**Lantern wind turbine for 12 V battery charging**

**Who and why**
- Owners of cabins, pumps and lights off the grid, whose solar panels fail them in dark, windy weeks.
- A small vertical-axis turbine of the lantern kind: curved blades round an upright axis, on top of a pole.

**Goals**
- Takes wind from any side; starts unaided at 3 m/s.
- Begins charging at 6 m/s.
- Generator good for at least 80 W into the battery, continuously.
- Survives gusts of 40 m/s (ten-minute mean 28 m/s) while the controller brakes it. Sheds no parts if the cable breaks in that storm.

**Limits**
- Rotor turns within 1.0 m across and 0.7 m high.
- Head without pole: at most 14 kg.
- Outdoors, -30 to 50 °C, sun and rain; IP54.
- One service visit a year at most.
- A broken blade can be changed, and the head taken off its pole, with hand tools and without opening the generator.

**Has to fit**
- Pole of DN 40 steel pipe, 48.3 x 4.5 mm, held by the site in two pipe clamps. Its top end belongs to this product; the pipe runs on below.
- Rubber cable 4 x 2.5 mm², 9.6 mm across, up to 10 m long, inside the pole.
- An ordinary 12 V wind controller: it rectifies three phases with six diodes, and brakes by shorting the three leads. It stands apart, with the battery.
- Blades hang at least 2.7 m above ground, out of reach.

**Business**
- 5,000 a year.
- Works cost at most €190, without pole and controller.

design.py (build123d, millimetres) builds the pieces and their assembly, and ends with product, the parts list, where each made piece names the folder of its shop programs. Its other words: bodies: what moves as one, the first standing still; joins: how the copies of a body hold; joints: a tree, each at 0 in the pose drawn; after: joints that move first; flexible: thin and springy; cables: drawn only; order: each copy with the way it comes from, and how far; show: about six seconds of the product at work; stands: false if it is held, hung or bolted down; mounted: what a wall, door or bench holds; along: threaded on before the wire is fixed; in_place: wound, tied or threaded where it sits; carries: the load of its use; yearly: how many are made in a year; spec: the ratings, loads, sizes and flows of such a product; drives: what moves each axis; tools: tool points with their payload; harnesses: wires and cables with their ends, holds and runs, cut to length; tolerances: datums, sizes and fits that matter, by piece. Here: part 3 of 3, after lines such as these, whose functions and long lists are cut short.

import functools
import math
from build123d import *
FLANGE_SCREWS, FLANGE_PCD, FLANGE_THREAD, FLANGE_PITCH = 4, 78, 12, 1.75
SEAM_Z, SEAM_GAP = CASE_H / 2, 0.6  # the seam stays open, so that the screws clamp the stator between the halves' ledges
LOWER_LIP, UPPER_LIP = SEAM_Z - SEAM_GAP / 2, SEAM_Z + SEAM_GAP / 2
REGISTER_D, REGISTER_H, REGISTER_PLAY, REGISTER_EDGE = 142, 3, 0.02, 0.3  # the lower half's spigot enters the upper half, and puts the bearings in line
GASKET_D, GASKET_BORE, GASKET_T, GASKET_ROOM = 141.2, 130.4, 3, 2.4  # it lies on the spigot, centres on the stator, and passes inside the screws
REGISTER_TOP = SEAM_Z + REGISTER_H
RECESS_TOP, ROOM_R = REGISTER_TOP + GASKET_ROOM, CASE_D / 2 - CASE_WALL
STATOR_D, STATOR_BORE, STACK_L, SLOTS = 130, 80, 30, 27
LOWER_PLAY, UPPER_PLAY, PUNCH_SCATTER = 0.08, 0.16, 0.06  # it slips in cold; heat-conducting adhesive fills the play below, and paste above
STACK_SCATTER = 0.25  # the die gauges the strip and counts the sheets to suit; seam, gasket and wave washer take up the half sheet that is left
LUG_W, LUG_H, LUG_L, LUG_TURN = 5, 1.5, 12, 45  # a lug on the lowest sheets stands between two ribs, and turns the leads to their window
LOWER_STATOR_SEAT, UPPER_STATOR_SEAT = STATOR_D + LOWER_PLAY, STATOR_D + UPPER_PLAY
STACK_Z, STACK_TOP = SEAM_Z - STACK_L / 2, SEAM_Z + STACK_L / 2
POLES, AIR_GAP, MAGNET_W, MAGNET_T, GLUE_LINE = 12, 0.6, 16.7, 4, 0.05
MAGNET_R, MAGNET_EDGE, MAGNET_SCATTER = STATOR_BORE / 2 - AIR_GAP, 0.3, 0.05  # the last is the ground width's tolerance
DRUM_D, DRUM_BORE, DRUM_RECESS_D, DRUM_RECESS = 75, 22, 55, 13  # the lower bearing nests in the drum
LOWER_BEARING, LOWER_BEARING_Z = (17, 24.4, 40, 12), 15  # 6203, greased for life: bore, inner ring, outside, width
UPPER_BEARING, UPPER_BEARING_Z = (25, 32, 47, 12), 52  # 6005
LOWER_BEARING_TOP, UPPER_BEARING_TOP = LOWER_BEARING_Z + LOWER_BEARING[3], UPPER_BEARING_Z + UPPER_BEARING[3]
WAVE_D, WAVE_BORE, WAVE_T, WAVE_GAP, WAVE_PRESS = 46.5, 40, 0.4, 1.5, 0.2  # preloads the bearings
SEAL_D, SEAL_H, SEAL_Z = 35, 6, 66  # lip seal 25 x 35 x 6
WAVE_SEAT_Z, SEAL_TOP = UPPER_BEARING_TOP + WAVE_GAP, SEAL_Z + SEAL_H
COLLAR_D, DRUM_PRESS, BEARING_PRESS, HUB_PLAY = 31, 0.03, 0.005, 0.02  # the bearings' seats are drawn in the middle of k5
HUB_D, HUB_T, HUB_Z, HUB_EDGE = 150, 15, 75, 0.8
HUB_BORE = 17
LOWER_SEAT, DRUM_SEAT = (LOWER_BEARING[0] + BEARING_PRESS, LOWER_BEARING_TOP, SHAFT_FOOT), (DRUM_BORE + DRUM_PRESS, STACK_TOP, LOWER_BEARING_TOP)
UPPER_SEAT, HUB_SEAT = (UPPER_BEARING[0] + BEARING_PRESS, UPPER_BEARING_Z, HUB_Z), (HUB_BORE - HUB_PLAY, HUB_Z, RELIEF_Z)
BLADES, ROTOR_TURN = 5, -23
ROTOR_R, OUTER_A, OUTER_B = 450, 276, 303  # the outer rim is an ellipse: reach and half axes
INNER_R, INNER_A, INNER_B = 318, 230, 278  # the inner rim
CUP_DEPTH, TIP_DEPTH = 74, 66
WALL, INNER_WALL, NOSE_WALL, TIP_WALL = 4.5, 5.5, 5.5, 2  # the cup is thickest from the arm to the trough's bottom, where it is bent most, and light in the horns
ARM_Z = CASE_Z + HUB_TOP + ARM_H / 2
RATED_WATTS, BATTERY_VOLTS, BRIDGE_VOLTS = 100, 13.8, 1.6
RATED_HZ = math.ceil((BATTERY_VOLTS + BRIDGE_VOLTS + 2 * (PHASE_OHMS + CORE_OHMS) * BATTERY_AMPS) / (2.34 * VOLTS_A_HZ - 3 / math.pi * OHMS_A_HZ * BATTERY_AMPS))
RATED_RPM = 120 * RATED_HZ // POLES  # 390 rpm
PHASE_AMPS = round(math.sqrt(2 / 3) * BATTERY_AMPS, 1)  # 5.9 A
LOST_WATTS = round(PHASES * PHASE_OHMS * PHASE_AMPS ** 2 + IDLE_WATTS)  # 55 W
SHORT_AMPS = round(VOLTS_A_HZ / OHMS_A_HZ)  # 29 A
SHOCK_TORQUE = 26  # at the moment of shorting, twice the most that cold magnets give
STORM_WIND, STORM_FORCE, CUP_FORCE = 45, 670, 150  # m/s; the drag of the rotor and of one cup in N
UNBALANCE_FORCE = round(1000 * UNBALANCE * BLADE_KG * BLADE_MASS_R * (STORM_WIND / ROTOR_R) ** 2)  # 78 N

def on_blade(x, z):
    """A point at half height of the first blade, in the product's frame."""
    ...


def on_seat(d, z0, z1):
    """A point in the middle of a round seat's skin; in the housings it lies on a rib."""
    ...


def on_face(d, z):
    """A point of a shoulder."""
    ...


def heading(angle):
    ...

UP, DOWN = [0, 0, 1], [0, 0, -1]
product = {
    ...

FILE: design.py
    "tolerances": {
        "Shaft": {"general": "ISO 2768-mK", "datums": [[0, COLLAR_D / 2 - 1.5, UPPER_BEARING_Z], on_seat(*UPPER_SEAT)],
                  "features": [{"at": on_seat(*seat), "size": size, "position": 0.02, "ra": 0.4}
                               for seat, size in ((LOWER_SEAT, "js5"), (DRUM_SEAT, "js6"), (UPPER_SEAT, "js5"), (HUB_SEAT, "js6"))]
                  + [{"at": on_face(DRUM_BORE - 2.5, LOWER_BEARING_TOP), "place": 0.1}, {"at": on_face(UPPER_BEARING[0] - 4, HUB_Z), "place": 0.1}]},
        "Stator core": {"datums": [on_face(STATOR_D - 2, 0), on_seat(STATOR_D, LUG_L, STACK_L)],
                        "features": [{"at": on_seat(STATOR_D, LUG_L, STACK_L), "size": [-PUNCH_SCATTER, PUNCH_SCATTER]}, {"at": on_face(STATOR_D - 2, STACK_L), "place": STACK_SCATTER}]},
        "Rotor drum": {"general": "ISO 2768-mK", "datums": [[0, DRUM_RECESS_D / 2, STACK_L], on_seat(DRUM_BORE, DRUM_RECESS, STACK_L)],
                       "features": [{"at": on_seat(DRUM_BORE, DRUM_RECESS, STACK_L), "size": "JS7", "ra": 1.6}]},
        "Magnet": {"datums": [[0, 0, STACK_L / 2], [MAGNET_T / 2, -MAGNET_W / 2, STACK_L / 2]],
                   "features": [{"at": [MAGNET_T / 2, MAGNET_W / 2, STACK_L / 2], "place": MAGNET_SCATTER}]},
        "Hub": {"general": "ISO 2768-mK", "datums": [[0, HUB_BORE, 0], on_seat(HUB_BORE, 0, HUB_T)],
                "features": [{"at": on_seat(HUB_BORE, 0, HUB_T), "size": "H7", "ra": 1.6}]},
        "Lower housing": {"general": "ISO 2768-mK", "datums": [on_face(STATOR_D - 2, STACK_Z), on_seat(REGISTER_D - REGISTER_PLAY, LOWER_LIP, REGISTER_TOP)],
                          "features": [{"at": on_seat(REGISTER_D - REGISTER_PLAY, LOWER_LIP, REGISTER_TOP), "size": "js7"},
                                       {"at": on_seat(0, STACK_Z, SEAM_Z), "d": LOWER_STATOR_SEAT, "size": "H7", "position": 0.03},
                                       {"at": on_face(GASKET_D - 2, REGISTER_TOP), "place": 0.025}, {"at": on_face(LOWER_BEARING[2] - 2, LOWER_BEARING_Z), "place": 0.05},
                                       {"at": on_seat(LOWER_BEARING[2], LOWER_BEARING_Z, LOWER_BEARING_TOP), "size": "H7", "position": 0.025, "ra": 0.8}]},
        "Upper housing": {"general": "ISO 2768-mK", "datums": [on_face(STATOR_D - 2, STACK_TOP), on_seat(REGISTER_D, UPPER_LIP, RECESS_TOP)],
                          "features": [{"at": on_seat(REGISTER_D, UPPER_LIP, RECESS_TOP), "size": "H7"},
                                       {"at": on_seat(0, RECESS_TOP, STACK_TOP), "d": UPPER_STATOR_SEAT, "size": "H7", "position": 0.03},
                                       {"at": on_face(GASKET_D - 2, RECESS_TOP), "place": 0.025}, {"at": on_face(WAVE_BORE + 2, WAVE_SEAT_Z), "place": 0.05},
                                       {"at": on_seat(UPPER_BEARING[2], UPPER_BEARING_Z, UPPER_BEARING_TOP), "size": "H7", "position": 0.025, "ra": 0.8},
                                       {"at": on_seat(SEAL_D, SEAL_Z, SEAL_TOP), "size": "H8", "ra": 1.6}]},
    },
    "show": [{"move": {"rotor": 1080}, "seconds": 6, "steady": True}],
    "stands": False,
    # The pole goes on, is open at its foot, and holds the blades above reach, at 2.7 m or more. Two rubber-lined pipe clamps of 1.2 kN/mm hold it, 0.4 m apart, the upper one
    # 0.65 m under the arms. Its first mode is then 13 Hz, damped by 5%: the five cups meet that at 157 rpm, before charging begins, and unbalance at 790 rpm, which only the worst gust comes near;
    # the pole then has 125 MPa. Unlined clamps would put the mode at 22 Hz, which the cups meet while charging.
    "mounted": ["Pole-1"],  # only its top, down to the upper bracket
    "carries": [{"on": ["Hub-1"], "newtons": STORM_FORCE, "way": [1, 0, 0]}],  # the five blades' drag in a wind of 45 m/s, put on the hub
    "spec": {
        "size": [None, None, ARM_Z + OUTER_B],
        "grams": 14800,
        # Volts and watts are the battery's, amps a phase's. The ratings are worked out, and the IP class is the design's aim: neither is tested.
        "volts": 12, "amps": PHASE_AMPS, "watts": RATED_WATTS, "hz": RATED_HZ, "ka": round(SHORT_AMPS / 1000, 3), "watts_lost": LOST_WATTS, "cooling": "IC418", "ip": "IP54",
        "rpm": RATED_RPM, "use": "outdoor", "celsius": [-40, 80],
        "mates": [["Base flange-1", f"PCD {FLANGE_PCD}"], ["Cable gland-1", "gland M16"]],
        "swap": {"pull": UP, "grip": "Neck tube-1", "release": "Flange screw", "live": False, "tools": True},
        "loads": [{"on": "Hub-1", "newtons": STORM_FORCE + UNBALANCE_FORCE, "way": [1, 0, 0], "at": [0, 0, ARM_Z]},
                  {"on": "Blade-1", "newtons": CUP_FORCE, "way": heading(ROTOR_TURN - 90), "at": on_blade((ROTOR_R + INNER_R) / 2, CUP_DEPTH - NOSE_WALL)},
                  {"joint": "rotor", "newton_metres": SHOCK_TORQUE}],
    },
}
